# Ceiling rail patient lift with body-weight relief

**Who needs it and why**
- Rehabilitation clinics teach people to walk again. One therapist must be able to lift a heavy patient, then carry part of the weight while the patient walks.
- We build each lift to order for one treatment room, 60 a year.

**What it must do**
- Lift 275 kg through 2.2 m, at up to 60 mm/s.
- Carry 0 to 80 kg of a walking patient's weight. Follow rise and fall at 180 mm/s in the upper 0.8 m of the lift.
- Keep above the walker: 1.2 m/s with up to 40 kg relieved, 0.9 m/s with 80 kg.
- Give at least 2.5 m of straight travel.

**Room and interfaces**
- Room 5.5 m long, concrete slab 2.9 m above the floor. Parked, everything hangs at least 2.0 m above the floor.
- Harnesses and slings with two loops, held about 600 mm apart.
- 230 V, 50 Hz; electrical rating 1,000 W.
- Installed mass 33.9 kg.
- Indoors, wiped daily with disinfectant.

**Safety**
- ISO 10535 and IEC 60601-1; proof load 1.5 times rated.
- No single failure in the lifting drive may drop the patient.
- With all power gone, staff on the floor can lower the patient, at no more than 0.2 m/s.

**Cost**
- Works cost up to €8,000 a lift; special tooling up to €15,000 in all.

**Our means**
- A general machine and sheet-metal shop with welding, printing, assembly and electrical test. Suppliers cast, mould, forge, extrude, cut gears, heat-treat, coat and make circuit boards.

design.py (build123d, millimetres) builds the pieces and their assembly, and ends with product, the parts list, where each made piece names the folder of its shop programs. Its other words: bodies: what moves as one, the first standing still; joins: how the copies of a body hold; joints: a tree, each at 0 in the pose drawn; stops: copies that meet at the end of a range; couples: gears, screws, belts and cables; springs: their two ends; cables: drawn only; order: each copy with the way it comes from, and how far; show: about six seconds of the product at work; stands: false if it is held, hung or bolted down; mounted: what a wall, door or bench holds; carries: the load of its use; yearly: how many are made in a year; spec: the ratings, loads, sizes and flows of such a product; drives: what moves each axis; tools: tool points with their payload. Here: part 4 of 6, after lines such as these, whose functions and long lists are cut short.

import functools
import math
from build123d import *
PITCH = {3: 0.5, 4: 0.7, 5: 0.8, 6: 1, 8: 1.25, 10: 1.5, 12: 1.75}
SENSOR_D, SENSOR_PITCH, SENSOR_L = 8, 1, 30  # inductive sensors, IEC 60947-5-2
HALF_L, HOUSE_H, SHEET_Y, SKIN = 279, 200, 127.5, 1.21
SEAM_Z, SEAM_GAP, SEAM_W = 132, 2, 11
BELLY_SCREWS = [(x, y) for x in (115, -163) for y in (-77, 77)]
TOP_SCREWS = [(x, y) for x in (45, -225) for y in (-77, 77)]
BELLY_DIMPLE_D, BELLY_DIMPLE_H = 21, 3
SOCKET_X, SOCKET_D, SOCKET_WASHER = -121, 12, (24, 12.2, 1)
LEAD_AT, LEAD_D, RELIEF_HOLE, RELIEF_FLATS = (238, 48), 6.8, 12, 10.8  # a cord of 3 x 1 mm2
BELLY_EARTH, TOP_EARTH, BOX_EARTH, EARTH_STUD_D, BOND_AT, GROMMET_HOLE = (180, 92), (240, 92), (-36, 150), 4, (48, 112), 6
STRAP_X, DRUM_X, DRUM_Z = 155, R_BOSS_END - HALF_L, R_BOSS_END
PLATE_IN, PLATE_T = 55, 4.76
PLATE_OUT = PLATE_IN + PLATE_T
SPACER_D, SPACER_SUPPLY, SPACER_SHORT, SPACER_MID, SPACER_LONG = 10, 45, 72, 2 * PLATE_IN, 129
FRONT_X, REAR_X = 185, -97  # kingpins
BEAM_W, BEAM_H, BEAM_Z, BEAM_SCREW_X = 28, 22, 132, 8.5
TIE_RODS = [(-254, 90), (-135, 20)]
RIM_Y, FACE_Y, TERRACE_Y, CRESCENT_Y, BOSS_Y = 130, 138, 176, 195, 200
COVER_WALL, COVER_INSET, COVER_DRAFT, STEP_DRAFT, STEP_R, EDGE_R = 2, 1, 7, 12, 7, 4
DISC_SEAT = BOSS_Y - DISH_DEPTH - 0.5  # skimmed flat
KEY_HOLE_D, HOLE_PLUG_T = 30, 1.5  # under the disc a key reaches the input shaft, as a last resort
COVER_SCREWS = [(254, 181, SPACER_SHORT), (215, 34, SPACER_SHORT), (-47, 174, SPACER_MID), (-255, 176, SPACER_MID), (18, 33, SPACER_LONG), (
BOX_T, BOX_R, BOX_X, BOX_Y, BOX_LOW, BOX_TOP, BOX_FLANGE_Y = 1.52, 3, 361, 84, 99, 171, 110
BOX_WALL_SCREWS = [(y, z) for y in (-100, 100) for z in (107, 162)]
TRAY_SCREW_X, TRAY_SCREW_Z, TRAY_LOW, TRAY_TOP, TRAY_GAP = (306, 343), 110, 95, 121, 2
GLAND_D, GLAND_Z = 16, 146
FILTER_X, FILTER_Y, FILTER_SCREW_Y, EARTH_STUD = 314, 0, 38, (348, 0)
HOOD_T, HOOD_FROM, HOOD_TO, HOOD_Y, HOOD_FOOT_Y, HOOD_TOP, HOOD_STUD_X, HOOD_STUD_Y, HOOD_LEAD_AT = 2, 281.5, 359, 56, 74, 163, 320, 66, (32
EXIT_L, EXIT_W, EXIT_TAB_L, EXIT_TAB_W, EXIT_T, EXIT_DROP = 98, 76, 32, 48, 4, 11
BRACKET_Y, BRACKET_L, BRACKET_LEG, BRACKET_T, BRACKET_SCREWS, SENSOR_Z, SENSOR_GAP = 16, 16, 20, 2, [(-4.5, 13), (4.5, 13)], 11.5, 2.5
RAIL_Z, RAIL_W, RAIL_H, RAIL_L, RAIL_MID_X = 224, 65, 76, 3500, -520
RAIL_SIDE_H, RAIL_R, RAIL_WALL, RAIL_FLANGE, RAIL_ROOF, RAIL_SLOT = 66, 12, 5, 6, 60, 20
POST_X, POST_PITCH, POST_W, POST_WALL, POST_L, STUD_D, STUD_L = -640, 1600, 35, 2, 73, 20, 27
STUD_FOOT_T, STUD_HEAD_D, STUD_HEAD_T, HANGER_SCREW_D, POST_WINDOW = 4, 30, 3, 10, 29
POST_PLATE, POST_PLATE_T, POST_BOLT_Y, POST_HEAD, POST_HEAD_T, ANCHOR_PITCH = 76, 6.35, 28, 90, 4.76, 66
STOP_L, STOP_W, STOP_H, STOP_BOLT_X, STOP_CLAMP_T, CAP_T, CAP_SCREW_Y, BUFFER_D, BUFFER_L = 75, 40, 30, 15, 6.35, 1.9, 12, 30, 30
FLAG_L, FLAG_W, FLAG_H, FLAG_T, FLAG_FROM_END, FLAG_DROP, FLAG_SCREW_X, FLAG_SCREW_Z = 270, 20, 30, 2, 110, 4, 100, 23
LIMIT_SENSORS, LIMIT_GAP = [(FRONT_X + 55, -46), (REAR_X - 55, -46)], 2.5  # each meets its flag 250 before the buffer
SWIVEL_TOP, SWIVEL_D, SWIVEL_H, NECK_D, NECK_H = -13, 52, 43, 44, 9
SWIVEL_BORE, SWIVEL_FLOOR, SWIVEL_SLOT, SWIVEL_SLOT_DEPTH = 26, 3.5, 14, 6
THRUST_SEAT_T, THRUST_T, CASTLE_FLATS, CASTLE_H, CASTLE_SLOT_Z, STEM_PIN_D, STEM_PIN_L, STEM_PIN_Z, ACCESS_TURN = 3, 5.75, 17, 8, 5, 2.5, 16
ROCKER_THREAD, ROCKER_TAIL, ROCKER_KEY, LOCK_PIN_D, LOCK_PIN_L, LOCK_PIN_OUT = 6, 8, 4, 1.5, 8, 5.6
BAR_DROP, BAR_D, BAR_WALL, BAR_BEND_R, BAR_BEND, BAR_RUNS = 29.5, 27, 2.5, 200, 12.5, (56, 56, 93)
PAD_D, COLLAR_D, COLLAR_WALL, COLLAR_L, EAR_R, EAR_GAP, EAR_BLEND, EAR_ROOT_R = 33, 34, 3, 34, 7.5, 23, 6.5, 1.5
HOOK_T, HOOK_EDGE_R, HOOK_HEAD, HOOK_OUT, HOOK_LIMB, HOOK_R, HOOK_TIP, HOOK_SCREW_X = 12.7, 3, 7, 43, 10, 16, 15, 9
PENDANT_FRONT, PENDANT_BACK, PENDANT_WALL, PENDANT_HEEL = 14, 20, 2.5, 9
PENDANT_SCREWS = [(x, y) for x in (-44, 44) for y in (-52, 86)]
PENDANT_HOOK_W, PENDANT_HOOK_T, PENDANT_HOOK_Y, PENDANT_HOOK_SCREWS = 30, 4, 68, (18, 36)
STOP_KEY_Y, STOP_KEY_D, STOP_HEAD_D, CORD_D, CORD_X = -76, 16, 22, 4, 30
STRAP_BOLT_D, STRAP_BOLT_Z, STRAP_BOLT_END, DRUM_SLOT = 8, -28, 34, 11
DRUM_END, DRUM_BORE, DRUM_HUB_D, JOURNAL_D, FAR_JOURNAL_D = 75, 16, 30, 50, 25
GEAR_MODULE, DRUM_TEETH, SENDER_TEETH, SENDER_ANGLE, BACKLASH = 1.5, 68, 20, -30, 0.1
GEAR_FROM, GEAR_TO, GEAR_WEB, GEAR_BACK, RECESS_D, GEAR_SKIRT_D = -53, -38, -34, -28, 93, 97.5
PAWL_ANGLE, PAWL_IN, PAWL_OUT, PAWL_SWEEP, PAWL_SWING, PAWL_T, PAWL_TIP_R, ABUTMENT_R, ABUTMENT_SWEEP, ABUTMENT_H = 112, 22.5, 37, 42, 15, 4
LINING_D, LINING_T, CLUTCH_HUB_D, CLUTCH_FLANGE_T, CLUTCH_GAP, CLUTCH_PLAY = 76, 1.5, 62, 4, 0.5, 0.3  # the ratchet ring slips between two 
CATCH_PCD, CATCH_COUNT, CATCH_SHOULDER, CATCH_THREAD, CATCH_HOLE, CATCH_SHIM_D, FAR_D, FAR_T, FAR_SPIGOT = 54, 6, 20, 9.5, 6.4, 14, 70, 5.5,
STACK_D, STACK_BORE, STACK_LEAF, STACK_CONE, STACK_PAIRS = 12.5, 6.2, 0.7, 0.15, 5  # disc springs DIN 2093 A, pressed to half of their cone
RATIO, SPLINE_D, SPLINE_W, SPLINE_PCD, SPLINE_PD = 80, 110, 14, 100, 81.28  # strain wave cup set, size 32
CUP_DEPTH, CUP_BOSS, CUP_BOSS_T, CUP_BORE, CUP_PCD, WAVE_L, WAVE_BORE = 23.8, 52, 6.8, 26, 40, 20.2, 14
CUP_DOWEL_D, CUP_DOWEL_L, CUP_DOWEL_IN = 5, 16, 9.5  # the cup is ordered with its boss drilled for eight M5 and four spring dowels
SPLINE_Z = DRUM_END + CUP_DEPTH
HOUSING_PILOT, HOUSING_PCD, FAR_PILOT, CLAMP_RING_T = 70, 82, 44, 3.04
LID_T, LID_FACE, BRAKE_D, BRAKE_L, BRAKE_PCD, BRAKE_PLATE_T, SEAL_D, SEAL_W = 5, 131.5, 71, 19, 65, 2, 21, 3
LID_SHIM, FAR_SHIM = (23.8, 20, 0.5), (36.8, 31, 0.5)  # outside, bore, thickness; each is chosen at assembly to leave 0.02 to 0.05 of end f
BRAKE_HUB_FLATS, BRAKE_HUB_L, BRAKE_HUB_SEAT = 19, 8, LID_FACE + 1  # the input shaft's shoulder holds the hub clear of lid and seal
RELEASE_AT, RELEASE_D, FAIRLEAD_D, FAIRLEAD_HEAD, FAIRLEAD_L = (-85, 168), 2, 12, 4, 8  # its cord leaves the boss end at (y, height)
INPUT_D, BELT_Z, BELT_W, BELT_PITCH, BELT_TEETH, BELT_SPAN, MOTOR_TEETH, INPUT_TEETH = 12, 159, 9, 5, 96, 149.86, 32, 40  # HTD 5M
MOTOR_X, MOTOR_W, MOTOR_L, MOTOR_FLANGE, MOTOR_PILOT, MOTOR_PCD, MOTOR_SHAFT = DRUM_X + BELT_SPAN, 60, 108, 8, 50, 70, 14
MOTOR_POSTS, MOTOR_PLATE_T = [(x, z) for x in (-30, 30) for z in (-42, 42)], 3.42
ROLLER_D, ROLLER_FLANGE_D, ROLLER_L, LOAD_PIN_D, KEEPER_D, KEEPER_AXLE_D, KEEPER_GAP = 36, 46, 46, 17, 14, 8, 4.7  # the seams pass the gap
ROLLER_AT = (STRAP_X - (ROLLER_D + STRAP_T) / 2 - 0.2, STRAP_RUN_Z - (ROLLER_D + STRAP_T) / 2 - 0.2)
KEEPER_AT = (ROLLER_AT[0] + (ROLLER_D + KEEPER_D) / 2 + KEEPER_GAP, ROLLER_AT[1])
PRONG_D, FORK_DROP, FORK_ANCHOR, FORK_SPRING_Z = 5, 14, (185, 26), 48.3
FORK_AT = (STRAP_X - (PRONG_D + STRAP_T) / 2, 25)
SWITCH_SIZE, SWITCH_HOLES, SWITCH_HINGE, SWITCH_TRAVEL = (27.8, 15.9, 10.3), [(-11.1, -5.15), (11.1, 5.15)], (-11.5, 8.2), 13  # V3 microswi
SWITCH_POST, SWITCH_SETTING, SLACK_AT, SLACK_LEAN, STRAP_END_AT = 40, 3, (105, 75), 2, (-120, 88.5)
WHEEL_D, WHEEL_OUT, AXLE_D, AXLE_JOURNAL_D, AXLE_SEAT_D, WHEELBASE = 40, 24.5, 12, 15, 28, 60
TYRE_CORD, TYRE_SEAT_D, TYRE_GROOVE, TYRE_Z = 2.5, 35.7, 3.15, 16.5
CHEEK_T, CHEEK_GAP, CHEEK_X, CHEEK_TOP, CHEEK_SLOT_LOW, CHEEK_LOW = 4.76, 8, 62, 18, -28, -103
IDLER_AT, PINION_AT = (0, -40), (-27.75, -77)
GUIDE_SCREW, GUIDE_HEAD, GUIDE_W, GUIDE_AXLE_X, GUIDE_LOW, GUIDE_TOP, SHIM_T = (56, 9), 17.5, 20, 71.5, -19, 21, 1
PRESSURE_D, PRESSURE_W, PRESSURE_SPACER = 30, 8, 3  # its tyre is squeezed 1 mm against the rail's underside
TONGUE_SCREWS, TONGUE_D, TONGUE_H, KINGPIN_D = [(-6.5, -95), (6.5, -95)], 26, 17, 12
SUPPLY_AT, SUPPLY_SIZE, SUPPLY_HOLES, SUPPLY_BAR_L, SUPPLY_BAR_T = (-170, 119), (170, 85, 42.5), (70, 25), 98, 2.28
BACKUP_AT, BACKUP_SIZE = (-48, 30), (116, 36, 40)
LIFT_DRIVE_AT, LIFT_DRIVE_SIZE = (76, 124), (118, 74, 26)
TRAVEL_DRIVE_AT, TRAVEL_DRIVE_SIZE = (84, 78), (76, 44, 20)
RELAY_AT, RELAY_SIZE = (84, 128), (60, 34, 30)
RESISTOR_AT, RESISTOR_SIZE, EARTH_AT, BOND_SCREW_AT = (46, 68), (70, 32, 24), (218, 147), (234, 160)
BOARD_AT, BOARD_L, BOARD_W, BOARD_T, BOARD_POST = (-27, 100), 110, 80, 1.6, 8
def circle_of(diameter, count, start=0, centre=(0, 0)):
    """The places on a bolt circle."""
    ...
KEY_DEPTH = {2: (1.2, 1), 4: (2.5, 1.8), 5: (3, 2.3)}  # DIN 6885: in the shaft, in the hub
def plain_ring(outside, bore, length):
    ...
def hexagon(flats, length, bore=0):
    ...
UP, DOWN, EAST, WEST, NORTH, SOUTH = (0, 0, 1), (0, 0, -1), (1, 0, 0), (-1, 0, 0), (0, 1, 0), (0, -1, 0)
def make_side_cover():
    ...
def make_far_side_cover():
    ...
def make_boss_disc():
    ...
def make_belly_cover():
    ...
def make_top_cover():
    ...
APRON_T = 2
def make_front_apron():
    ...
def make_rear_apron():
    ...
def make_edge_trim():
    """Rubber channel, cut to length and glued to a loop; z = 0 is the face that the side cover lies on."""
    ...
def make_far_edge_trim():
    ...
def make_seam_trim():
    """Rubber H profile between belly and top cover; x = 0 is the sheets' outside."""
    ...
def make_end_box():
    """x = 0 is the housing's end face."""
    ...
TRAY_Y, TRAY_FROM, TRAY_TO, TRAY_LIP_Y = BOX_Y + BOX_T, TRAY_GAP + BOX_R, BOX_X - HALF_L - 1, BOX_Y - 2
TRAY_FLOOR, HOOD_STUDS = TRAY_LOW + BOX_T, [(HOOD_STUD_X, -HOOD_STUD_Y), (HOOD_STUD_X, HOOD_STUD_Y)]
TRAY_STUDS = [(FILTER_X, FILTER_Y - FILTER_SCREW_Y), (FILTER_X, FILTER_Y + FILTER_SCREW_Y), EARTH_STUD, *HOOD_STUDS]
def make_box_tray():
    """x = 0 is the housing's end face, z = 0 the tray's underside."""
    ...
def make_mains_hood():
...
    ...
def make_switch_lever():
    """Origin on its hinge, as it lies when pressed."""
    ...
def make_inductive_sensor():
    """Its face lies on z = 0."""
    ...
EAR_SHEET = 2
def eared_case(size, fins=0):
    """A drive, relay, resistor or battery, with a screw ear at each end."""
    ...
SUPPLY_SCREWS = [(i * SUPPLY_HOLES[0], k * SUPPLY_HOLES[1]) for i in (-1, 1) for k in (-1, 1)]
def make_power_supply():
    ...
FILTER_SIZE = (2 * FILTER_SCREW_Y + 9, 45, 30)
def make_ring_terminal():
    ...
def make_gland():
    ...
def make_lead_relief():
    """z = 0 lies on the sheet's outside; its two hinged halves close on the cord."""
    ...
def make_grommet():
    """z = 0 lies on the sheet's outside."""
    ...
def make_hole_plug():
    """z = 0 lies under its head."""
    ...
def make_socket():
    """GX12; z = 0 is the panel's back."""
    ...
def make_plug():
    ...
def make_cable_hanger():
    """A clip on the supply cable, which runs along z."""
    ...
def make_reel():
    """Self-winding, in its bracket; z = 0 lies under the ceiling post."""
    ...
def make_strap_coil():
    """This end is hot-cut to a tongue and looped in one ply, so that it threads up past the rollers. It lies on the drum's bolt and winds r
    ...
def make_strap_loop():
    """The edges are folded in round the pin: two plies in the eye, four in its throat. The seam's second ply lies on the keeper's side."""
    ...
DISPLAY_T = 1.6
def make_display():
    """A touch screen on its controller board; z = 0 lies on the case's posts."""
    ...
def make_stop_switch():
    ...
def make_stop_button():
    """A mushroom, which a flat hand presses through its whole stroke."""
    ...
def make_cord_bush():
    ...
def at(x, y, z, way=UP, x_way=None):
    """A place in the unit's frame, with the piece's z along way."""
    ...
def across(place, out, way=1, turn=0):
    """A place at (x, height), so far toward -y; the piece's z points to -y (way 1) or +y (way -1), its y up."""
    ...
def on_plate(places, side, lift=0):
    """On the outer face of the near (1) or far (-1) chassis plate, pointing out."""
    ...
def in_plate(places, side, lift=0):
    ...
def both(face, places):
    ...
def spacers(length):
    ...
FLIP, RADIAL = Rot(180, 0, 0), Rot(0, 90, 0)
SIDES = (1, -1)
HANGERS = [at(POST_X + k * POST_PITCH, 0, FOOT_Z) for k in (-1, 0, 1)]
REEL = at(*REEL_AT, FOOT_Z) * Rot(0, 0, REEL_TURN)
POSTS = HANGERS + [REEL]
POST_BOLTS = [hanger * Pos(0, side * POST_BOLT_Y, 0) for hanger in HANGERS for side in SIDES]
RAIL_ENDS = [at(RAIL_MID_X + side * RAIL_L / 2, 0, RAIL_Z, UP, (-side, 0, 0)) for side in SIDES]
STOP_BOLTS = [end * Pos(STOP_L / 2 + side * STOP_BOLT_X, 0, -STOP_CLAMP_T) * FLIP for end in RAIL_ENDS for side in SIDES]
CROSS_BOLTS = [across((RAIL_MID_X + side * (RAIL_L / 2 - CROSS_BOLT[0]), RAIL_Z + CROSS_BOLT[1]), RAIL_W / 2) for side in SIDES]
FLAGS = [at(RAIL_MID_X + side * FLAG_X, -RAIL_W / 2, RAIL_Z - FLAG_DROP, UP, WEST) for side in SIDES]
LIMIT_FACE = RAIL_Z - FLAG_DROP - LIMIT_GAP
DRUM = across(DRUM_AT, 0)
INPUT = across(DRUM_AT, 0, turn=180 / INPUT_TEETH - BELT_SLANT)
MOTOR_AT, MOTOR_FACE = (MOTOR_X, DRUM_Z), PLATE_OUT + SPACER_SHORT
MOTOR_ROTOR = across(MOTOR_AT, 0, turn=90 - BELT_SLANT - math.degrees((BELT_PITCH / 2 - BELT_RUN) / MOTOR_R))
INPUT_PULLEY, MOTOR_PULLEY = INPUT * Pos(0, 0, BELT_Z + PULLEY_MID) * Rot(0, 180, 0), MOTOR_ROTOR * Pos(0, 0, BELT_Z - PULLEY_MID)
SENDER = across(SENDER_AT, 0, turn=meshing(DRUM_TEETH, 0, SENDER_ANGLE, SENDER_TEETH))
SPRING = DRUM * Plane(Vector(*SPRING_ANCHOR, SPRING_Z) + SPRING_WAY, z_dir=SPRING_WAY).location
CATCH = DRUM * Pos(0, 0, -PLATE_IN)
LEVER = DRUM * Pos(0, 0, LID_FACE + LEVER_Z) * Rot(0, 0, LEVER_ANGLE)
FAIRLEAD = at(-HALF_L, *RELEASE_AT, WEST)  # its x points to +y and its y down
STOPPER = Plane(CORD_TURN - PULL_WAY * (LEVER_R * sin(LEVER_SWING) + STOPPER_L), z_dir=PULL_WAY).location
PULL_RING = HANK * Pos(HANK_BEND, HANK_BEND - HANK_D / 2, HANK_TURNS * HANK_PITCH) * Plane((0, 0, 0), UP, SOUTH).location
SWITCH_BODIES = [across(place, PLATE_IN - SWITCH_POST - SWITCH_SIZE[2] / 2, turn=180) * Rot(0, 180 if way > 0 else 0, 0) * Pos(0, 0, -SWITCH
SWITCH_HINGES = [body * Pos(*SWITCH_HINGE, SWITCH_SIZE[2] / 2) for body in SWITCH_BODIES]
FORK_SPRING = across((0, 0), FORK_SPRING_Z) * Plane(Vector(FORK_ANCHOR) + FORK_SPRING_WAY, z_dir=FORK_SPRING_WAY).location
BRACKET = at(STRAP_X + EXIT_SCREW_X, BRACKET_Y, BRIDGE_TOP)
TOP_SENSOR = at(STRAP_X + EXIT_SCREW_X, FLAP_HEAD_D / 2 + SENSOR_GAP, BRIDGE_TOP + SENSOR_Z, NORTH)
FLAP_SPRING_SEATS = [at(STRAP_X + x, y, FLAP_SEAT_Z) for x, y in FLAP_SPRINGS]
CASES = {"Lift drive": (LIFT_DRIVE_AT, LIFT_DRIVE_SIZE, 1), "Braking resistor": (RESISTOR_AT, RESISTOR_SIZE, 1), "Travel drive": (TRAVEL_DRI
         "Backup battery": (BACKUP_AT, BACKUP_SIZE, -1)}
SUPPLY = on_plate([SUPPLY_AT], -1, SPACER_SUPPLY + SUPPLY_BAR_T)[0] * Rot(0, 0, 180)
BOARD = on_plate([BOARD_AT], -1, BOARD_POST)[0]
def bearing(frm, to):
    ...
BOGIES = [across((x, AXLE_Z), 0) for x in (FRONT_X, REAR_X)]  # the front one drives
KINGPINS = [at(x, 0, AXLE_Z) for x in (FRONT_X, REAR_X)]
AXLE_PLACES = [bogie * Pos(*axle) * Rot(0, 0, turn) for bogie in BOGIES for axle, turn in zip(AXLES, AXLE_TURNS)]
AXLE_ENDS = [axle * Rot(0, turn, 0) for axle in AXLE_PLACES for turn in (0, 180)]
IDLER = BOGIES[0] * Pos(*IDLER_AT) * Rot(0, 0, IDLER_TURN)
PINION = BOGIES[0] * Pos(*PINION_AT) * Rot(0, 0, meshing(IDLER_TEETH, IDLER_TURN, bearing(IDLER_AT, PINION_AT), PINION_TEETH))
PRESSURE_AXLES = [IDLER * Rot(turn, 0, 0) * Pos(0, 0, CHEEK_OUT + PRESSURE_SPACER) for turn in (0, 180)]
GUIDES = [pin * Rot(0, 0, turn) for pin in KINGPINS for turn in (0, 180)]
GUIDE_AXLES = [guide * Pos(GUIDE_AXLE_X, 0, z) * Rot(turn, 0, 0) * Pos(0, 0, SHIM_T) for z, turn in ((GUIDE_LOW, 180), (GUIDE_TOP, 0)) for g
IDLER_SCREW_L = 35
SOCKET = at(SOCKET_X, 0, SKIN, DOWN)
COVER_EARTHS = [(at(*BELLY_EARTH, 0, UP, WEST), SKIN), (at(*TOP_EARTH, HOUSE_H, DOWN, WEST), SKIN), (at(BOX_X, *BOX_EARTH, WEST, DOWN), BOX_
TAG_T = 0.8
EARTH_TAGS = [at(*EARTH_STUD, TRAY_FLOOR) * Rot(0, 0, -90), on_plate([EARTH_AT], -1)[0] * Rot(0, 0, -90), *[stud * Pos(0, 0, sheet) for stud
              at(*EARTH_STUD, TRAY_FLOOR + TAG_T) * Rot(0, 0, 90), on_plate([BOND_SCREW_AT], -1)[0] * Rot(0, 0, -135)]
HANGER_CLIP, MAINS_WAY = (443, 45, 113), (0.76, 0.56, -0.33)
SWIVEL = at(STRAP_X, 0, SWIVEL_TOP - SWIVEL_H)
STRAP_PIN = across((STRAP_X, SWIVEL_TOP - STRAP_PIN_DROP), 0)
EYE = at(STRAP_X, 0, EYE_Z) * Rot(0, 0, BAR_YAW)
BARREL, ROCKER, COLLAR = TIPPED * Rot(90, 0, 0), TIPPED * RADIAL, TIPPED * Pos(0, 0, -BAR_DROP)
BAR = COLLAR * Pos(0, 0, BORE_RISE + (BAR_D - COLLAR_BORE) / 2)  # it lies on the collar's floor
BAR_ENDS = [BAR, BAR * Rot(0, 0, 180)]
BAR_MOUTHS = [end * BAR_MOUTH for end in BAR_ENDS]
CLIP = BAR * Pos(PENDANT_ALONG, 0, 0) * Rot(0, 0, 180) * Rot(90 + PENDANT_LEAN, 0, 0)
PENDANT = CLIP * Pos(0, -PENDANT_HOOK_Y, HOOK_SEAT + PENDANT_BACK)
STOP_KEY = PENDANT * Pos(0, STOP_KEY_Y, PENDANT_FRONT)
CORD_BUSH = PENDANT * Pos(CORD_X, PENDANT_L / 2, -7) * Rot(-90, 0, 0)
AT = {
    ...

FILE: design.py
    "Hanger screw, thread lock": HANGERS,
    "Post foot": POSTS,
    "Post tube": [post * Pos(0, 0, POST_PLATE_T) for post in POSTS],
    "Post head": [post * Pos(0, 0, POST_PLATE_T + POST_L) for post in POSTS],
    "Post bolt": [bolt * Pos(0, 0, -POST_PLATE_T) * FLIP for bolt in POST_BOLTS],
    "Post washer": [bolt * Pos(0, 0, POST_PLATE_T) for bolt in POST_BOLTS],
    "Post nut": [bolt * Pos(0, 0, POST_PLATE_T + WASHERS[8][2]) for bolt in POST_BOLTS],
    "End stop": [end * Pos(0, 0, RAIL_FLANGE) for end in RAIL_ENDS],
    "Buffer": [end * Pos(STOP_L, 0, RAIL_FLANGE + BUFFER_Z) * RADIAL for end in RAIL_ENDS],
    "Stop clamp": [end * Pos(STOP_L / 2, 0, -STOP_CLAMP_T) for end in RAIL_ENDS],
    "Stop bolt, thread lock": STOP_BOLTS,
    "Cross bolt": CROSS_BOLTS,
    "Cross bolt nut": [bolt * Pos(0, 0, -RAIL_W) * FLIP for bolt in CROSS_BOLTS],
    "Limit flag": FLAGS,
    "Flag screw, thread lock": [flag * Pos(side * FLAG_SCREW_X, FLAG_T, FLAG_SCREW_Z) * Rot(-90, 0, 0) for flag in FLAGS for side in SIDES],
    "End cap": [end * Plane((0, 0, 0), SOUTH, WEST).location for end in RAIL_ENDS],
    "Cap screw": [end * Plane((-CAP_T, side * CAP_SCREW_Y, RAIL_FLANGE + BUFFER_Z), SOUTH, WEST).location for end in RAIL_ENDS for side in SIDES],
    "Cable reel": [REEL],
    "Reel bolt, thread lock": [REEL * Pos(0, side * POST_BOLT_Y, POST_PLATE_T) for side in SIDES],

    "Near plate": [across((0, 0), PLATE_IN)],
    "Far plate": [across((0, 0), -PLATE_OUT)],
    "Cross beam": [at(x, 0, BEAM_Z) for x in (FRONT_X, REAR_X)],
    "Beam dowel": [across((x, BEAM_Z), side * PLATE_OUT, -side) for side in SIDES for x in (FRONT_X, REAR_X)],
    "Beam screw, thread lock": both(on_plate, BEAM_SCREWS),
    "Tie rod": in_plate(TIE_RODS, 1),
    "Tie screw": both(on_plate, TIE_RODS),
    "Cover lug": [at(x, -side * PLATE_OUT, z, (0, 0, way), (-side * way, 0, 0)) for side in SIDES for x, z, way in LUGS],
    "Lug screw": both(in_plate, LUG_SCREWS),
    "Short spacer": on_plate(spacers(SPACER_SHORT) + MOTOR_SPACERS, 1) + on_plate(spacers(SPACER_SHORT), -1),
    "Supply spacer": on_plate(SUPPLY_SPACERS, -1),
    "Middle spacer": both(on_plate, spacers(SPACER_MID)),
    "Long spacer": both(on_plate, spacers(SPACER_LONG)),
    "Spacer screw": in_plate(COVER_SCREWS + MOTOR_SPACERS, 1) + in_plate(COVER_SCREWS + SUPPLY_SPACERS, -1),

    "Drum": [DRUM],
    "Strap coil": [DRUM],
    "Strap bolt, thread lock": [DRUM * Pos(0, 0, STRAP_BOLT_Z) * FLIP],
    "Drum bearing": [DRUM * Pos(0, 0, PLATE_IN)],
    "Far bearing": [DRUM * Pos(0, 0, -PLATE_IN) * FLIP],
    "Spigot bearing": [DRUM * Pos(0, 0, SPIGOT_END - 5)],
    "Overspeed pawl": [DRUM * Pos(0, 0, GEAR_WEB - PAWL_T) * Rot(0, 0, PAWL_ANGLE)],
    "Pawl screw, thread lock": [DRUM * Pos(*PAWL_PIVOT, GEAR_WEB) * FLIP],
    "Anchor pin": [DRUM * Pos(*SPRING_ANCHOR, GEAR_WEB + 3) * FLIP, across(FORK_ANCHOR, PLATE_IN + 3, -1)],
    "Pawl pin": [DRUM * Pos(*SPRING_HOOK, GEAR_WEB - 1) * FLIP],
    "Pawl spring": [SPRING],
    "Bearing housing": on_plate([DRUM_AT], -1),
    "Far shim": [DRUM * Pos(0, 0, -PLATE_IN - 7) * FLIP],
    "Ratchet ring": [CATCH],
    "Friction lining": [CATCH, CATCH * Pos(0, 0, WEB_TO)],
    "Clutch hub": [CATCH],
    "Catch shim": on_plate(round_drum(CATCH_SCREWS), -1, FAR_T),
    "Disc spring stack": on_plate(round_drum(CATCH_SCREWS), -1, FAR_T + CATCH_SHIM_T),
    "Catch screw, thread lock": on_plate(round_drum(CATCH_SCREWS), -1, -PLATE_T - CLUTCH_GAP),
    "Reducer housing": [DRUM],
    "Housing screw, thread lock": in_plate(round_drum(HOUSING_SCREWS), 1),
    "Circular spline": [DRUM * Pos(0, 0, SPLINE_Z)],
    "Flexspline": [DRUM * Pos(0, 0, SPLINE_Z)],
    "Flexspline dowel": [DRUM * Pos(*p, DRUM_END - CUP_DOWEL_IN + CUP_DOWEL_L) * Rot(0, 0, bearing((0, 0), p)) for p in CUP_DOWELS],
    "Wave generator": [INPUT * Pos(0, 0, SPLINE_Z)],
    "Clamp ring": [DRUM * Pos(0, 0, DRUM_END + CUP_BOSS_T)],
    "Flexspline screw, thread lock": [DRUM * Pos(*p, DRUM_END + CUP_BOSS_T + CLAMP_RING_T) for p in circle_of(CUP_PCD, 8)],
    "Input shaft": [INPUT],
    **{name: [INPUT * Pos(0, d / 2 - KEY_DEPTH[width][0], z)] for name, (z, d, width, _) in zip(("Wave key", "Brake key", "Pulley key"), INPUT_KEYS)},
    "Wave circlip": [INPUT * Pos(0, 0, SPLINE_Z - 1)],
    "Lid bearing": [DRUM * Pos(0, 0, LID_BEARING)],
    "Reducer lid": [DRUM],
    "Lid shim": [DRUM * Pos(0, 0, LID_BEARING + 5)],
    "Shaft seal": [DRUM * Pos(0, 0, SEAL_Z)],
    "Lid screw, thread lock": [DRUM * Pos(*p, SPLINE_END + LID_T) for p in circle_of(SPLINE_PCD, 12)],
    "Brake magnet": [DRUM * Pos(0, 0, LID_FACE)],
    "Brake hub": [INPUT * Pos(0, 0, BRAKE_HUB_SEAT)],
    "Brake rotor": [INPUT * Pos(0, 0, LID_FACE)],
    "Brake lever": [LEVER],
    "Fairlead": [FAIRLEAD],
    "Fairlead nut": [FAIRLEAD * Pos(0, 0, -SKIN) * FLIP],
    "Cord stopper": [STOPPER],
    "Pull ring": [PULL_RING],
    "Brake screw, thread lock": [DRUM * Pos(*p, LID_FACE + BRAKE_SEAT) for p in circle_of(BRAKE_PCD, 3, 90)],
    "Input pulley": [INPUT_PULLEY],
    "Motor pulley": [MOTOR_PULLEY],
    "Pulley set screw, thread lock": [pulley * Pos(d / 2 + 5, 0, PULLEY_HUB / 2) * RADIAL for pulley, d in ((INPUT_PULLEY, INPUT_D), (MOTOR_PULLEY, MOTOR_SHAFT))],
    "Belt": [DRUM * Pos(0, 0, BELT_Z)],
    "Lift motor": [across(MOTOR_AT, MOTOR_FACE)],
    "Lift motor rotor": [MOTOR_ROTOR * Pos(0, 0, MOTOR_FACE)],
    "Motor plate": [across(MOTOR_AT, MOTOR_FACE)],
    "Motor screw": [across(MOTOR_AT, MOTOR_FACE - MOTOR_FLANGE) * Pos(*p) * FLIP for p in MOTOR_SCREWS],
    "Motor nut": [across(MOTOR_AT, MOTOR_FACE + MOTOR_PLATE_T) * Pos(*p) for p in MOTOR_SCREWS],
    "Tension washer": on_plate(MOTOR_SPACERS, 1, SPACER_SHORT + MOTOR_PLATE_T),
    "Tension screw, thread lock": on_plate(MOTOR_SPACERS, 1, SPACER_SHORT + MOTOR_PLATE_T + WASHERS[5][2]),
    "Height encoder": [across(SENDER_AT, -PLATE_OUT)],
    "Height encoder shaft": [SENDER * Pos(0, 0, -PLATE_OUT)],
    "Encoder screw": in_plate(circle_of(30, 3, SENDER_ANGLE, SENDER_AT), -1),
    "Height pinion": [SENDER],
    "Pinion set screw": [SENDER * Pos(8.5, 0, GEAR_TO) * RADIAL],

    "Strap roller": [across(ROLLER_AT, 0)],
    "Roller bearing": [across(ROLLER_AT, side * ROLLER_L / 2, -side) for side in SIDES],
    "Roller sleeve": [across(ROLLER_AT, side * ROLLER_L / 2, side) for side in SIDES] + [across(ROLLER_AT, -SLEEVE_L / 2)],
    "Load pin": [across(ROLLER_AT, -PLATE_OUT)],
    "Load pin screw, thread lock": on_plate([LOAD_PIN_KEEP], -1, LOAD_TAB),
    "Keeper axle": [across(KEEPER_AT, 0)],
    "Keeper roller": [across(KEEPER_AT, 0)],
    "Keeper circlip": [across(KEEPER_AT, side * KEEPER_CLIP, side) for side in SIDES],
    "Keeper screw": both(on_plate, [KEEPER_AT]),
    "Angle potentiometer": [across(FORK_AT, PLATE_OUT, -1)],
    "Angle potentiometer shaft": [across(FORK_AT, PLATE_OUT, -1, 90)],
    "Potentiometer nut": in_plate([FORK_AT], 1),
    "Angle fork": [across(FORK_AT, 0)],
    "Fork spring": [FORK_SPRING],
    "Switch standoff": in_plate(SWITCH_SCREWS, 1),
    "Standoff screw": on_plate(SWITCH_SCREWS, 1) + in_plate(BOARD_SCREWS, -1),
    "Strap switch": SWITCH_BODIES,
    "Switch lever": [pivot * Rot(0, 0, lean) for pivot, lean in zip(SWITCH_HINGES, (SLACK_LEAN, SWITCH_TRAVEL))],
    "Switch screw": in_plate(SWITCH_SCREWS, 1, SWITCH_POST + SWITCH_SIZE[2]),
    "Stop bridge": [at(STRAP_X, 0, 0)],
    "Bridge screw, thread lock": both(on_plate, BRIDGE_SCREWS),
    **{name: [at(STRAP_X + x, y, FLAP_SEAT_Z)] for name, (x, y) in zip(("Flap pin", "Sensor pin"), FLAP_PINS)},
    "Flap spring": FLAP_SPRING_SEATS,
    "Sensor bracket": [BRACKET],
    "Bracket screw, thread lock": [BRACKET * Pos(*p, BRACKET_T) for p in BRACKET_SCREWS],
    "Top sensor": [TOP_SENSOR],

    "Sensor nut": [BRACKET * Pos(0, y, SENSOR_Z) * Rot(turn, 0, 0) for y, turn in ((0, 90), (BRACKET_T, -90))],
    "Travel sensor": [at(*p, LIMIT_FACE, DOWN) for p in LIMIT_SENSORS],
    "Travel sensor nut": [at(*p, z, way) for z, way in ((HOUSE_H, UP), (HOUSE_H - SKIN, DOWN)) for p in LIMIT_SENSORS],

    "Drive cheek": [BOGIES[0] * Pos(0, 0, z) for z in (CHEEK_GAP / 2, -CHEEK_OUT)],
    "Plain cheek": [BOGIES[1] * Pos(0, 0, z) for z in (CHEEK_GAP / 2, -CHEEK_OUT)],
    "Drive axle": AXLE_PLACES[:2],
    "Plain axle": AXLE_PLACES[2:],
    "Axle bearing": [end * Pos(0, 0, AXLE_BEARING_IN) for end in AXLE_ENDS],
    "Wheel key": [end * Pos(0, AXLE_D / 2 - KEY_DEPTH[4][0], AXLE_KEYS[1][0]) for end in AXLE_ENDS],
    "Drive wheel": AXLE_ENDS[:4],
    "Wheel tyre": [end * Pos(0, 0, TYRE_Z) for end in AXLE_ENDS[:4]],
    "Rail wheel": AXLE_ENDS[4:],
    "Wheel circlip": [end * Pos(0, 0, WHEEL_CLIP) for end in AXLE_ENDS],
    "Idler gear": [IDLER],
    "Idler bearing": [IDLER * Pos(0, 0, -3)],
    "Idler shim": [IDLER * Pos(0, 0, z) for z in (CHEEK_GAP / 2 - SHIM_T, -CHEEK_GAP / 2)],
    "Pressure spacer": [axle * Pos(0, 0, -PRESSURE_SPACER) for axle in PRESSURE_AXLES],
    "Pressure roller inner": PRESSURE_AXLES,
    "Pressure roller outer": PRESSURE_AXLES,
    "Idler screw": [PRESSURE_AXLES[0] * Pos(0, 0, 6 - IDLER_SCREW_L)],
    "Idler nut": [PRESSURE_AXLES[1] * Pos(0, 0, 6)],
    "Travel motor": [BOGIES[0] * Pos(*PINION_AT, -CHEEK_OUT)],
    "Travel motor shaft": [PINION * Pos(0, 0, -CHEEK_OUT)],
    "Travel motor screw, thread lock": [BOGIES[0] * Pos(*p, -CHEEK_GAP / 2) for p in TRAVEL_SCREWS],
    "Travel pinion": [PINION],
    "Bogie guide": GUIDES,
    "Guide shim": [axle * Pos(0, 0, -SHIM_T) for axle in GUIDE_AXLES],
    "Guide bearing": GUIDE_AXLES,
    "Top roller": GUIDE_AXLES[4:],
    "Guide bearing screw, thread lock": [axle * Pos(0, 0, 6) for axle in GUIDE_AXLES],
    "Guide screw": [bogie * Pos(*p, CHEEK_OUT) for bogie in BOGIES for p in GUIDE_SCREWS],
    "Guide nut": [bogie * Pos(*p, -CHEEK_OUT) * FLIP for bogie in BOGIES for p in GUIDE_SCREWS],
    "Kingpin": KINGPINS,
    "Tongue screw": [bogie * Pos(*p, -CHEEK_OUT) * FLIP for bogie in BOGIES for p in TONGUE_SCREWS],
    "Tongue nut": [bogie * Pos(*p, CHEEK_OUT) * Rot(0, 0, 30) for bogie in BOGIES for p in TONGUE_SCREWS],
    "Kingpin bush": [at(x, 0, BEAM_Z + BEAM_H / 2) for x in (FRONT_X, REAR_X)],
    "Kingpin washer": [at(x, 0, BEAM_Z - BEAM_H / 2, DOWN) for x in (FRONT_X, REAR_X)],
    "Kingpin nut": [at(x, 0, BEAM_Z - BEAM_H / 2 - WASHERS[10][2], DOWN) for x in (FRONT_X, REAR_X)],

    **{name: on_plate([place], side) for name, (place, _, side) in CASES.items()},
    "Case screw, thread lock": [screw for place, size, side in CASES.values() for screw in on_plate(end_holes(place, size), side, EAR_SHEET)],
    "Board standoff": on_plate(BOARD_SCREWS, -1),
    "Control board": [BOARD],
    "Board screw": on_plate(BOARD_SCREWS, -1, BOARD_POST + BOARD_T),
    "Power supply": [SUPPLY],
    "Supply bar": [SUPPLY * Pos(side * SUPPLY_HOLES[0], 0, -SUPPLY_BAR_T) for side in SIDES],
    "Supply screw": [SUPPLY * Pos(*p, -SUPPLY_BAR_T) * FLIP for p in SUPPLY_SCREWS],
    "Bar screw": on_plate(SUPPLY_SPACERS, -1, SPACER_SUPPLY + SUPPLY_BAR_T),
    "Earth terminal": EARTH_TAGS,
    "Earth screw": on_plate([EARTH_AT, BOND_SCREW_AT], -1, TAG_T),
    "Earth stud": [stud for stud, _ in COVER_EARTHS],
    "Earth nut": [stud * Pos(0, 0, sheet + TAG_T) for stud, sheet in COVER_EARTHS],

    "Belly cover": [at(0, 0, 0)],
    "Top cover": [at(0, 0, 0)],
    "Skin screw": [at(x, y, BELLY_DIMPLE_H, DOWN) for x, y in BELLY_SCREWS] + [at(x, y, HOUSE_H) for x, y in TOP_SCREWS],
    **{name: [at(x, 0, HOUSE_H + APRON_T, DOWN), at(x, 0, HOUSE_H)] for name, x in (("Front apron", FRONT_X), ("Rear apron", REAR_X))},
    "Seam trim": [at(side * HALF_L, 0, SEAM_Z, (0, -side, 0), (side, 0, 0)) for side in SIDES],
    "Edge trim": [across((0, 0), RIM_Y)],
    "Far edge trim": [across((0, 0), -RIM_Y, -1)],
    "Side cover": [across((0, 0), 0)],
    "Far side cover": [across((0, 0), 0, -1)],
    "Cover screw": [across(p, side * (PLATE_OUT + p[2] + COVER_WALL), side) for side in SIDES for p in COVER_SCREWS],
    "Hole plug": [across(DRUM_AT, side * DISC_SEAT, side) for side in SIDES],
    "Boss disc": [across(DRUM_AT, side * (DISC_SEAT + HOLE_PLUG_T), side) for side in SIDES],
    "Exit plate": [at(STRAP_X, 0, -EXIT_DROP)],
    "Exit screw, thread lock": [at(STRAP_X + x, y, -EXIT_DROP, DOWN) for x, y in FLAP_PINS],
    "Wall nut": [at(HALF_L - SKIN, y, z, WEST) for y, z in sorted(BOX_WALL_SCREWS, key=lambda p: p[1])],
    "Pendant socket": [SOCKET],
    "Socket washer": [SOCKET * Pos(0, 0, SKIN)],
    "Socket nut": [SOCKET * Pos(0, 0, SKIN + SOCKET_WASHER[2])],
    "Pendant plug": [SOCKET],
    "Lead relief": [at(*LEAD_AT, HOUSE_H)],
    "Bond grommet": [at(HALF_L, *BOND_AT, EAST)],
    "End box": [at(HALF_L, 0, 0)],
    "Box screw": [at(HALF_L + BOX_T, y, z, EAST) for y, z in BOX_WALL_SCREWS],
    "Box tray": [at(HALF_L, 0, TRAY_LOW)],
    "Tray nut": [across((x, TRAY_SCREW_Z), side * (BOX_Y - BOX_T), -side) for side in SIDES for x in TRAY_SCREW_X],
    "Tray screw": [across((x, TRAY_SCREW_Z), side * TRAY_Y, side) for side in SIDES for x in TRAY_SCREW_X],
    "Tray stud": [at(x, y, TRAY_LOW) for x, y in TRAY_STUDS],
    "Stud nut": [at(x, y, TRAY_FLOOR + under) for (x, y), under in zip(TRAY_STUDS, (EAR_SHEET, EAR_SHEET, 2 * TAG_T, HOOD_T, HOOD_T))],
    "Mains filter": [at(FILTER_X, FILTER_Y, TRAY_FLOOR, UP, NORTH)],
    "Mains hood": [at(0, 0, 0)],
    "Hood relief": [at(*HOOD_LEAD_AT, HOOD_TOP)],
    "Cable gland": [at(BOX_X, 0, GLAND_Z, EAST)],
    "Gland nut": [at(BOX_X - BOX_T, 0, GLAND_Z, WEST)],
    "Cable hanger": [at(*HANGER_CLIP, MAINS_WAY, (MAINS_WAY[1], -MAINS_WAY[0], 0))],

    "Swivel body": [SWIVEL],
    "Strap pin": [STRAP_PIN],
    "Strap loop": [STRAP_PIN],
    "Thrust bearing seat": [SWIVEL * Pos(0, 0, SWIVEL_FLOOR)],
    "Thrust bearing washer": [SWIVEL * Pos(0, 0, SWIVEL_FLOOR)],
    "Swivel eye": [EYE],
    "Stem nut, thread lock": [EYE * Pos(0, 0, STEM_THREAD)],
    "Stem pin": [EYE * Pos(0, STEM_PIN_L / 2, STEM_THREAD + STEM_PIN_Z) * Rot(-90, 0, 0)],
    "Access screw, thread lock": [SWIVEL * Rot(0, 0, ACCESS_TURN + turn) * Pos(SWIVEL_D / 2 - 0.3, 0, ACCESS_Z) * RADIAL for turn in (0, 180)],
    "Rocker barrel": [BARREL],
    "Rocker pin": [ROCKER],
    "Rocker washer": [ROCKER * Pos(0, 0, ROCKER_SHOULDER) * FLIP],
    "Rocker nut, thread lock": [ROCKER * Pos(0, 0, ROCKER_SHOULDER - WASHERS[ROCKER_THREAD][2]) * FLIP],
    "Rocker lock pin": [ROCKER * Pos(0, LOCK_PIN_L / 2, LOCK_PIN_Z) * Rot(-90, 0, 0)],
    "Spreader tube": [BAR],
    "Collar": [COLLAR],
    "Collar screw, thread lock": [COLLAR * Pos(0, 0, -COLLAR_D / 2) * FLIP],
    "Spreader pad": BAR_ENDS,
    "Hook": [mouth * Rot(90, 0, 0) for mouth in BAR_MOUTHS],
    "Tube plug": [mouth * Plane((0, 0, 0), NORTH, EAST).location for mouth in BAR_MOUTHS],
    "Hook screw, thread lock": [mouth * Pos(-HOOK_SCREW_X, BAR_D / 2, 0) * Rot(-90, 0, 0) for mouth in BAR_MOUTHS],
    "Pendant front": [PENDANT],
    "Pendant back": [PENDANT],
    "Pendant hook": [CLIP],
    "Pendant screw": [PENDANT * Pos(*p, -3) * FLIP for p in PENDANT_SCREWS],
    "Pendant hook screw": [PENDANT * Pos(0, y, -PENDANT_BACK - PENDANT_HOOK_T) * FLIP for y in PENDANT_HOOK_SCREWS],
    "Display": [PENDANT * Pos(0, 0, DISPLAY_Z)],
    "Display screw": [PENDANT * Pos(*p, DISPLAY_Z - DISPLAY_T) * FLIP for p in DISPLAY_SCREWS],
    "Stop switch": [STOP_KEY],
    "Stop button": [STOP_KEY],
    "Stop switch nut": [STOP_KEY * Pos(0, 0, -PENDANT_WALL) * FLIP],
    "Cord bush": [CORD_BUSH],
}

SCREWS = {
    "Hanger screw, thread lock": ("ISO4762", HANGER_SCREW_D, 45), "Post bolt": ("ISO4017", 8, 25), "Stop bolt, thread lock": ("ISO4017", 8, 25), "Reel bolt, thread lock": ("ISO4017", 8, 16), "Cap screw": ("ISO7380", 5, 10),
    "Beam screw, thread lock": ("ISO4762", 6, 16), "Tie screw": ("ISO4762", 5, 12), "Lug screw": ("ISO4762", 4, 12), "Spacer screw": ("ISO4762", 5, 12), "Strap bolt, thread lock": ("ISO4762", STRAP_BOLT_D, 60),
    "Housing screw, thread lock": ("ISO4762", 5, 12), "Flexspline screw, thread lock": ("ISO4762", 5, 20), "Lid screw, thread lock": ("ISO4762", 5, 30), "Brake screw, thread lock": ("ISO4762", 3, 20),
    "Pulley set screw, thread lock": ("ISO4026", 4, 5), "Motor screw": ("ISO4762", 5, 20), "Tension screw, thread lock": ("ISO4762", 5, 12), "Encoder screw": ("ISO7380", 3, 8), "Pinion set screw": ("ISO4026", 3, 6),
    "Load pin screw, thread lock": ("ISO4762", 4, 8), "Keeper screw": ("ISO4762", 4, 12), "Standoff screw": ("ISO7380", 3, 8), "Switch screw": ("ISO4762", 3, 20), "Travel motor screw, thread lock": ("ISO10642", 3, 10),
    "Guide screw": ("ISO4762", 4, 25), "Tongue screw": ("ISO4762", 5, 25), "Case screw, thread lock": ("ISO4762", 4, 8), "Board screw": ("ISO7380", 3, 5), "Supply screw": ("ISO7380", 4, 6),
    "Bar screw": ("ISO4762", 5, 10), "Earth screw": ("ISO4762", 4, 8), "Skin screw": ("ISO7045", 5, 10), "Cover screw": ("ISO7045", 5, 10), "Exit screw, thread lock": ("ISO10642", 4, 10),
    "Box screw": ("ISO7045", 4, 8), "Tray screw": ("ISO7045", 4, 8), "Pendant screw": ("TAPPING", 2.9, 9.5), "Pendant hook screw": ("TAPPING", 2.9, 13), "Display screw": ("TAPPING", 2.2, 6.5),
    "Cross bolt": ("ISO4017", 8, 80), "Flag screw, thread lock": ("ISO7380", 4, 6), "Guide bearing screw, thread lock": ("ISO7380", 6, 16), "Access screw, thread lock": ("ISO4026", 4, 5),
    "Collar screw, thread lock": ("ISO7380", 5, 8), "Hook screw, thread lock": ("ISO7380", 6, 20), "Bridge screw, thread lock": ("ISO4762", 5, 16), "Bracket screw, thread lock": ("ISO7380", 3, 8),
}
NUT_SIZES = {"Post nut": ("ISO10511", 8), "Idler nut": ("ISO10511", 5), "Guide nut": ("ISO10511", 4), "Tongue nut": ("ISO10511", 5), "Kingpin nut": ("ISO10511", 10), "Stud nut": ("ISO4032", 4),
             "Earth nut": ("ISO4032", 4), "Motor nut": ("ISO10511", 5), "Cross bolt nut": ("ISO10511", 8), "Sensor nut": ("ISO4035", SENSOR_D), "Travel sensor nut": ("ISO4035", SENSOR_D),
             "Rocker nut, thread lock": ("ISO4035", ROCKER_THREAD)}
BEARING_SIZES = {"Drum bearing": "6810", "Far bearing": "6805", "Spigot bearing": "6800", "Lid bearing": "6802", "Roller bearing": "6903", "Axle bearing": "F6902", "Idler bearing": "626", "Guide bearing": "626"}
AT |= {f"{name} {ring}": AT[name] for name in BEARING_SIZES for ring in ("inner", "outer")}


def placed(name, piece):
    return [place * piece for place in AT[name]]


def screws(name):
    return placed(name, make_screw(*SCREWS[name]))


def nuts(name):
    return placed(name, make_nut(*NUT_SIZES[name]))


def inner_rings(name):
    return placed(name, make_inner_ring(BEARING_SIZES[name]))


def outer_rings(name):
    return placed(name, make_outer_ring(BEARING_SIZES[name]))


if __name__ == "__main__":
    assembly = Compound(children=[
        *placed("Rail", make_rail()),  # Rail
        *placed("Slot nut", make_slot_nut()),  # Slot nut
        *placed("Hanger stud", make_hanger_stud()),  # Hanger stud
        *placed("Hanger plate", make_hanger_plate()),  # Hanger plate
        *screws("Hanger screw, thread lock"),  # Hanger screw, thread lock
        *placed("Post foot", make_post_foot()),  # Post foot
        *placed("Post tube", make_post_tube()),  # Post tube
        *placed("Post head", make_post_head()),  # Post head
        *screws("Post bolt"),  # Post bolt
        *placed("Post washer", make_washer(8)),  # Post washer
        *nuts("Post nut"),  # Post nut
        *placed("End stop", make_end_stop()),  # End stop
        *placed("Buffer", make_buffer()),  # Buffer
        *placed("Stop clamp", make_stop_clamp()),  # Stop clamp
        *screws("Stop bolt, thread lock"),  # Stop bolt, thread lock
        *screws("Cross bolt"),  # Cross bolt
        *nuts("Cross bolt nut"),  # Cross bolt nut
        *placed("Limit flag", make_limit_flag()),  # Limit flag
        *screws("Flag screw, thread lock"),  # Flag screw, thread lock
        *placed("End cap", make_end_cap()),  # End cap
        *screws("Cap screw"),  # Cap screw
        *placed("Cable reel", make_reel()),  # Cable reel
        *screws("Reel bolt, thread lock"),  # Reel bolt, thread lock
        *placed("Near plate", make_near_plate()),  # Near plate
        *placed("Far plate", make_far_plate()),  # Far plate
        *placed("Cross beam", make_cross_beam()),  # Cross beam
        *placed("Beam dowel", make_dowel(5, 12)),  # Beam dowel
        *screws("Beam screw, thread lock"),  # Beam screw, thread lock
        *placed("Tie rod", make_middle_spacer()),  # Tie rod
        *screws("Tie screw"),  # Tie screw
        *placed("Cover lug", make_cover_lug()),  # Cover lug
        *screws("Lug screw"),  # Lug screw
        *placed("Short spacer", make_short_spacer()),  # Short spacer
        *placed("Supply spacer", make_supply_spacer()),  # Supply spacer
        *placed("Middle spacer", make_middle_spacer()),  # Middle spacer
        *placed("Long spacer", make_long_spacer()),  # Long spacer
        *screws("Spacer screw"),  # Spacer screw
        *placed("Drum", make_drum()),  # Drum
        *placed("Strap coil", make_strap_coil()),  # Strap coil
        *screws("Strap bolt, thread lock"),  # Strap bolt, thread lock
        *inner_rings("Drum bearing"),  # Drum bearing inner
        *outer_rings("Drum bearing"),  # Drum bearing outer
        *inner_rings("Far bearing"),  # Far bearing inner
        *outer_rings("Far bearing"),  # Far bearing outer
        *inner_rings("Spigot bearing"),  # Spigot bearing inner
        *outer_rings("Spigot bearing"),  # Spigot bearing outer
        *placed("Overspeed pawl", make_overspeed_pawl()),  # Overspeed pawl
        *placed("Pawl screw, thread lock", make_shoulder_screw(5, 8)),  # Pawl screw, thread lock
        *placed("Anchor pin", make_necked_pin(12)),  # Anchor pin
        *placed("Pawl pin", make_necked_pin(8)),  # Pawl pin
        *placed("Pawl spring", make_pawl_spring()),  # Pawl spring
        *placed("Bearing housing", make_bearing_housing()),  # Bearing housing
        *placed("Far shim", plain_ring(*FAR_SHIM)),  # Far shim
        *placed("Ratchet ring", make_ratchet_ring()),  # Ratchet ring
        *placed("Friction lining", plain_ring(LINING_D, RATCHET_HOLE, LINING_T)),  # Friction lining
        *placed("Clutch hub", make_clutch_hub()),  # Clutch hub
        *placed("Catch shim", plain_ring(CATCH_SHIM_D, STACK_BORE, CATCH_SHIM_T)),  # Catch shim
        *placed("Disc spring stack", make_spring_stack()),  # Disc spring stack
        *placed("Catch screw, thread lock", make_shoulder_screw(CATCH_SHOULDER, CATCH_THREAD)),  # Catch screw, thread lock
        *placed("Reducer housing", make_reducer_housing()),  # Reducer housing
        *screws("Housing screw, thread lock"),  # Housing screw, thread lock
        *placed("Circular spline", make_circular_spline()),  # Circular spline
        *placed("Flexspline", make_flexspline()),  # Flexspline
        *placed("Flexspline dowel", make_spring_pin(CUP_DOWEL_D, CUP_DOWEL_L)),  # Flexspline dowel
        *placed("Wave generator", make_wave_generator()),  # Wave generator
        *placed("Clamp ring", make_clamp_ring()),  # Clamp ring
        *screws("Flexspline screw, thread lock"),  # Flexspline screw, thread lock
        *placed("Input shaft", make_input_shaft()),  # Input shaft
        *placed("Wave key", make_key(5, 16)),  # Wave key
        *placed("Brake key", make_key(4, 8)),  # Brake key
        *placed("Pulley key", make_key(4, 16)),  # Pulley key
        *placed("Wave circlip", make_circlip(14)),  # Wave circlip
        *inner_rings("Lid bearing"),  # Lid bearing inner
        *outer_rings("Lid bearing"),  # Lid bearing outer
        *placed("Reducer lid", make_reducer_lid()),  # Reducer lid
        *placed("Lid shim", plain_ring(*LID_SHIM)),  # Lid shim
        *placed("Shaft seal", make_shaft_seal()),  # Shaft seal
        *screws("Lid screw, thread lock"),  # Lid screw, thread lock
        *placed("Brake magnet", make_brake_magnet()),  # Brake magnet
        *placed("Brake hub", make_brake_hub()),  # Brake hub
        *placed("Brake rotor", make_brake_rotor()),  # Brake rotor
        *placed("Brake lever", make_brake_lever()),  # Brake lever
        *placed("Fairlead", make_fairlead()),  # Fairlead
        *placed("Fairlead nut", hexagon(14, 2, FAIRLEAD_D)),  # Fairlead nut
        *placed("Cord stopper", make_cord_stopper()),  # Cord stopper
        *placed("Pull ring", make_pull_ring()),  # Pull ring
        *screws("Brake screw, thread lock"),  # Brake screw, thread lock
        *placed("Input pulley", make_pulley(INPUT_TEETH, INPUT_D, 24, 4)),  # Input pulley
        *placed("Motor pulley", make_pulley(MOTOR_TEETH, MOTOR_SHAFT, 26, 5)),  # Motor pulley
        *screws("Pulley set screw, thread lock"),  # Pulley set screw, thread lock
        *placed("Belt", make_belt()),  # Belt
        *placed("Lift motor", make_lift_motor()),  # Lift motor
        *placed("Lift motor rotor", make_lift_rotor()),  # Lift motor rotor
        *placed("Motor plate", make_motor_plate()),  # Motor plate
        *screws("Motor screw"),  # Motor screw
        *nuts("Motor nut"),  # Motor nut
        *placed("Tension washer", make_washer(5)),  # Tension washer
        *screws("Tension screw, thread lock"),  # Tension screw, thread lock
        *placed("Height encoder", make_height_encoder()),  # Height encoder
        *placed("Height encoder shaft", make_encoder_shaft()),  # Height encoder shaft
        *screws("Encoder screw"),  # Encoder screw
        *placed("Height pinion", make_height_pinion()),  # Height pinion
        *screws("Pinion set screw"),  # Pinion set screw
        *placed("Strap roller", make_strap_roller()),  # Strap roller
        *inner_rings("Roller bearing"),  # Roller bearing inner
        *outer_rings("Roller bearing"),  # Roller bearing outer
        *placed("Roller sleeve", make_roller_sleeve()),  # Roller sleeve
        *placed("Load pin", make_load_pin()),  # Load pin
        *screws("Load pin screw, thread lock"),  # Load pin screw, thread lock
        *placed("Keeper axle", make_keeper_axle()),  # Keeper axle
        *placed("Keeper roller", make_keeper_roller()),  # Keeper roller
        *placed("Keeper circlip", make_circlip(8)),  # Keeper circlip
        *screws("Keeper screw"),  # Keeper screw
        *placed("Angle potentiometer", make_angle_sensor()),  # Angle potentiometer
        *placed("Angle potentiometer shaft", make_angle_shaft()),  # Angle potentiometer shaft
        *placed("Potentiometer nut", hexagon(10, 2.5, 7)),  # Potentiometer nut
        *placed("Angle fork", make_angle_fork()),  # Angle fork
        *placed("Fork spring", make_fork_spring()),  # Fork spring
        *placed("Switch standoff", hexagon(5.5, SWITCH_POST, 3)),  # Switch standoff
        *screws("Standoff screw"),  # Standoff screw
        *placed("Strap switch", make_switch()),  # Strap switch
        *placed("Switch lever", make_switch_lever()),  # Switch lever
        *screws("Switch screw"),  # Switch screw
        *placed("Stop bridge", make_stop_bridge()),  # Stop bridge
        *screws("Bridge screw, thread lock"),  # Bridge screw, thread lock
        *placed("Flap pin", make_flap_pin()),  # Flap pin
        *placed("Sensor pin", make_sensor_pin()),  # Sensor pin
        *placed("Flap spring", make_flap_spring()),  # Flap spring
        *placed("Sensor bracket", make_sensor_bracket()),  # Sensor bracket
        *screws("Bracket screw, thread lock"),  # Bracket screw, thread lock
        *placed("Top sensor", make_inductive_sensor()),  # Top sensor
        *nuts("Sensor nut"),  # Sensor nut
        *placed("Travel sensor", make_inductive_sensor()),  # Travel sensor
        *nuts("Travel sensor nut"),  # Travel sensor nut
        *placed("Drive cheek", make_drive_cheek()),  # Drive cheek
        *placed("Plain cheek", make_plain_cheek()),  # Plain cheek
        *placed("Drive axle", make_drive_axle()),  # Drive axle

        *placed("Plain axle", make_plain_axle()),  # Plain axle
        *inner_rings("Axle bearing"),  # Axle bearing inner
        *outer_rings("Axle bearing"),  # Axle bearing outer
        *placed("Wheel key", make_key(4, 8)),  # Wheel key
        *placed("Drive wheel", make_drive_wheel()),  # Drive wheel
        *placed("Wheel tyre", make_wheel_tyre()),  # Wheel tyre
        *placed("Rail wheel", make_rail_wheel()),  # Rail wheel
        *placed("Wheel circlip", make_circlip(12)),  # Wheel circlip
        *placed("Idler gear", make_idler_gear()),  # Idler gear
        *inner_rings("Idler bearing"),  # Idler bearing inner
        *outer_rings("Idler bearing"),  # Idler bearing outer
        *placed("Idler shim", plain_ring(12, 6, SHIM_T)),  # Idler shim
        *placed("Pressure spacer", plain_ring(10, 6.1, PRESSURE_SPACER)),  # Pressure spacer
        *placed("Pressure roller inner", make_inner_ring("626")),  # Pressure roller inner
        *placed("Pressure roller outer", make_pressure_tyre()),  # Pressure roller outer
        *placed("Idler screw", make_shoulder_screw(IDLER_SCREW_L, 9.5)),  # Idler screw
        *nuts("Idler nut"),  # Idler nut
        *placed("Travel motor", make_travel_motor()),  # Travel motor
        *placed("Travel motor shaft", make_travel_rotor()),  # Travel motor shaft
        *screws("Travel motor screw, thread lock"),  # Travel motor screw, thread lock
        *placed("Travel pinion", make_travel_pinion()),  # Travel pinion
        *placed("Bogie guide", make_bogie_guide()),  # Bogie guide
        *placed("Guide shim", plain_ring(12, 6, SHIM_T)),  # Guide shim
        *inner_rings("Guide bearing"),  # Guide bearing inner
        *outer_rings("Guide bearing"),  # Guide bearing outer
        *placed("Top roller", make_top_roller()),  # Top roller
        *screws("Guide bearing screw, thread lock"),  # Guide bearing screw, thread lock
        *screws("Guide screw"),  # Guide screw
        *nuts("Guide nut"),  # Guide nut
        *placed("Kingpin", make_kingpin()),  # Kingpin
        *screws("Tongue screw"),  # Tongue screw
        *nuts("Tongue nut"),  # Tongue nut
        *placed("Kingpin bush", make_kingpin_bush()),  # Kingpin bush
        *placed("Kingpin washer", make_washer(10)),  # Kingpin washer
        *nuts("Kingpin nut"),  # Kingpin nut
        *placed("Lift drive", eared_case(LIFT_DRIVE_SIZE, 12)),  # Lift drive
        *placed("Braking resistor", eared_case(RESISTOR_SIZE)),  # Braking resistor
        *placed("Travel drive", eared_case(TRAVEL_DRIVE_SIZE)),  # Travel drive
        *placed("Stop relay", eared_case(RELAY_SIZE)),  # Stop relay
        *placed("Backup battery", eared_case(BACKUP_SIZE)),  # Backup battery
        *screws("Case screw, thread lock"),  # Case screw, thread lock
        *placed("Board standoff", hexagon(5.5, BOARD_POST, 3)),  # Board standoff
        *placed("Control board", make_control_board()),  # Control board
        *screws("Board screw"),  # Board screw
        *placed("Power supply", make_power_supply()),  # Power supply
        *placed("Supply bar", make_supply_bar()),  # Supply bar
        *screws("Supply screw"),  # Supply screw
        *screws("Bar screw"),  # Bar screw
        *placed("Earth terminal", make_ring_terminal()),  # Earth terminal
        *screws("Earth screw"),  # Earth screw
        *placed("Earth stud", make_stud()),  # Earth stud
        *nuts("Earth nut"),  # Earth nut
        *placed("Belly cover", make_belly_cover()),  # Belly cover
        *placed("Top cover", make_top_cover()),  # Top cover
        *screws("Skin screw"),  # Skin screw
        *placed("Front apron", make_front_apron()),  # Front apron
        *placed("Rear apron", make_rear_apron()),  # Rear apron
        *placed("Seam trim", make_seam_trim()),  # Seam trim
        *placed("Edge trim", make_edge_trim()),  # Edge trim
        *placed("Far edge trim", make_far_edge_trim()),  # Far edge trim
        *placed("Side cover", make_side_cover()),  # Side cover
        *placed("Far side cover", make_far_side_cover()),  # Far side cover
        *screws("Cover screw"),  # Cover screw
        *placed("Hole plug", make_hole_plug()),  # Hole plug
        *placed("Boss disc", make_boss_disc()),  # Boss disc
        *placed("Exit plate", make_exit_plate()),  # Exit plate
        *screws("Exit screw, thread lock"),  # Exit screw, thread lock
        *placed("Wall nut", make_clinch_nut()),  # Wall nut
        *placed("Pendant socket", make_socket()),  # Pendant socket
        *placed("Socket washer", plain_ring(*SOCKET_WASHER)),  # Socket washer
        *placed("Socket nut", hexagon(14, 2, SOCKET_D)),  # Socket nut
        *placed("Pendant plug", make_plug()),  # Pendant plug
        *placed("Lead relief", make_lead_relief()),  # Lead relief
        *placed("Bond grommet", make_grommet()),  # Bond grommet
        *placed("End box", make_end_box()),  # End box
        *screws("Box screw"),  # Box screw
        *placed("Box tray", make_box_tray()),  # Box tray
        *placed("Tray nut", make_clinch_nut()),  # Tray nut
        *screws("Tray screw"),  # Tray screw
        *placed("Tray stud", make_stud()),  # Tray stud
        *nuts("Stud nut"),  # Stud nut
        *placed("Mains filter", eared_case(FILTER_SIZE)),  # Mains filter
        *placed("Mains hood", make_mains_hood()),  # Mains hood
        *placed("Hood relief", make_lead_relief()),  # Hood relief
        *placed("Cable gland", make_gland()),  # Cable gland
        *placed("Gland nut", hexagon(22, 5, GLAND_D)),  # Gland nut
        *placed("Cable hanger", make_cable_hanger()),  # Cable hanger
        *placed("Swivel body", make_swivel_body()),  # Swivel body
        *placed("Strap pin", make_strap_pin()),  # Strap pin
        *placed("Strap loop", make_strap_loop()),  # Strap loop
        *placed("Thrust bearing seat", make_thrust_seat()),  # Thrust bearing seat
        *placed("Thrust bearing washer", make_thrust_washer()),  # Thrust bearing washer
        *placed("Swivel eye", make_swivel_eye()),  # Swivel eye
        *placed("Stem nut, thread lock", make_castle_nut()),  # Stem nut, thread lock
        *placed("Stem pin", make_spring_pin(STEM_PIN_D, STEM_PIN_L)),  # Stem pin
        *screws("Access screw, thread lock"),  # Access screw, thread lock
        *placed("Rocker barrel", make_rocker_barrel()),  # Rocker barrel
        *placed("Rocker pin", make_rocker_pin()),  # Rocker pin
        *placed("Rocker washer", make_washer(ROCKER_THREAD)),  # Rocker washer
        *nuts("Rocker nut, thread lock"),  # Rocker nut, thread lock
        *placed("Rocker lock pin", make_spring_pin(LOCK_PIN_D, LOCK_PIN_L)),  # Rocker lock pin
        *placed("Spreader tube", make_spreader_tube()),  # Spreader tube
        *placed("Collar", make_collar()),  # Collar
        *screws("Collar screw, thread lock"),  # Collar screw, thread lock
        *placed("Spreader pad", make_spreader_pad()),  # Spreader pad
        *placed("Hook", make_hook()),  # Hook
        *placed("Tube plug", make_tube_plug()),  # Tube plug
        *screws("Hook screw, thread lock"),  # Hook screw, thread lock
        *placed("Pendant front", make_pendant_front()),  # Pendant front
        *placed("Pendant back", make_pendant_back()),  # Pendant back
        *placed("Pendant hook", make_pendant_hook()),  # Pendant hook
        *screws("Pendant screw"),  # Pendant screw
        *screws("Pendant hook screw"),  # Pendant hook screw
        *placed("Display", make_display()),  # Display
        *screws("Display screw"),  # Display screw
        *placed("Stop switch", make_stop_switch()),  # Stop switch
        *placed("Stop button", make_stop_button()),  # Stop button
        *placed("Stop switch nut", hexagon(19, 3, STOP_KEY_D)),  # Stop switch nut
        *placed("Cord bush", make_cord_bush()),  # Cord bush
    ])


# ---------------------------------------------------------------- the product

def every(*names):
    return [f"{name}-{k + 1}" for name in names for k in range(len(AT[name]))]


def nth(name, *numbers):
    return [f"{name}-{k}" for k in numbers]


def half(name, which):
    """The first (1) or second (-1) half of a piece's copies: near and far, or front and rear."""
    copies = every(name)
    return copies[:len(copies) // 2] if which == 1 else copies[len(copies) // 2:]


def on_side(side, *names):
    """The copies that lie on the near (1) or far (-1) side."""
    return [copy for name in names for copy, place in zip(every(name), AT[name]) if place.position.Y * side < 0]


def rings(name, k=1):
    return [f"{name} inner-{k}", f"{name} outer-{k}"]


def point(place, x=0, y=0, z=0):
    return [round(v, 3) for v in (place * Pos(x, y, z)).position]


def heading(place, x=0, y=0, z=1):
    return [round(v, 6) for v in (place * Pos(x, y, z)).position - place.position]


def bought(name, material, finish, grams, threads=()):
    """threads: (male, d, pitch, from, to)"""
    listed = [dict(zip(("male", "d", "pitch", "from", "to"), thread)) for thread in threads]
    return {"bought": name, "material": material, "finish": finish, "grams": grams, **({"threads": listed} if listed else {})}


def tapped(places, d, depth):
    return [(False, d, PITCH[d], (*p, 0), (*p, depth)) for p in places]


def on_axis(male, d, pitch, low, high):
    return [(male, d, pitch, (0, 0, low), (0, 0, high))]


AL, AL_HARD, AL_SHEET, MILD, C45, ALLOY, STAINLESS, POM = ("aluminium 6061-T6", "aluminium 7075-T6", "aluminium 5052-H32", "mild steel S235", "steel C45",
                                                           "alloy steel 42CrMo4", "stainless steel 303", "acetal (POM)")
WHITE, BLACK, RED, ZINC = "#f0f0ec paint", "#1b1b1d plastic", "#c0281e plastic", "zinc steel"
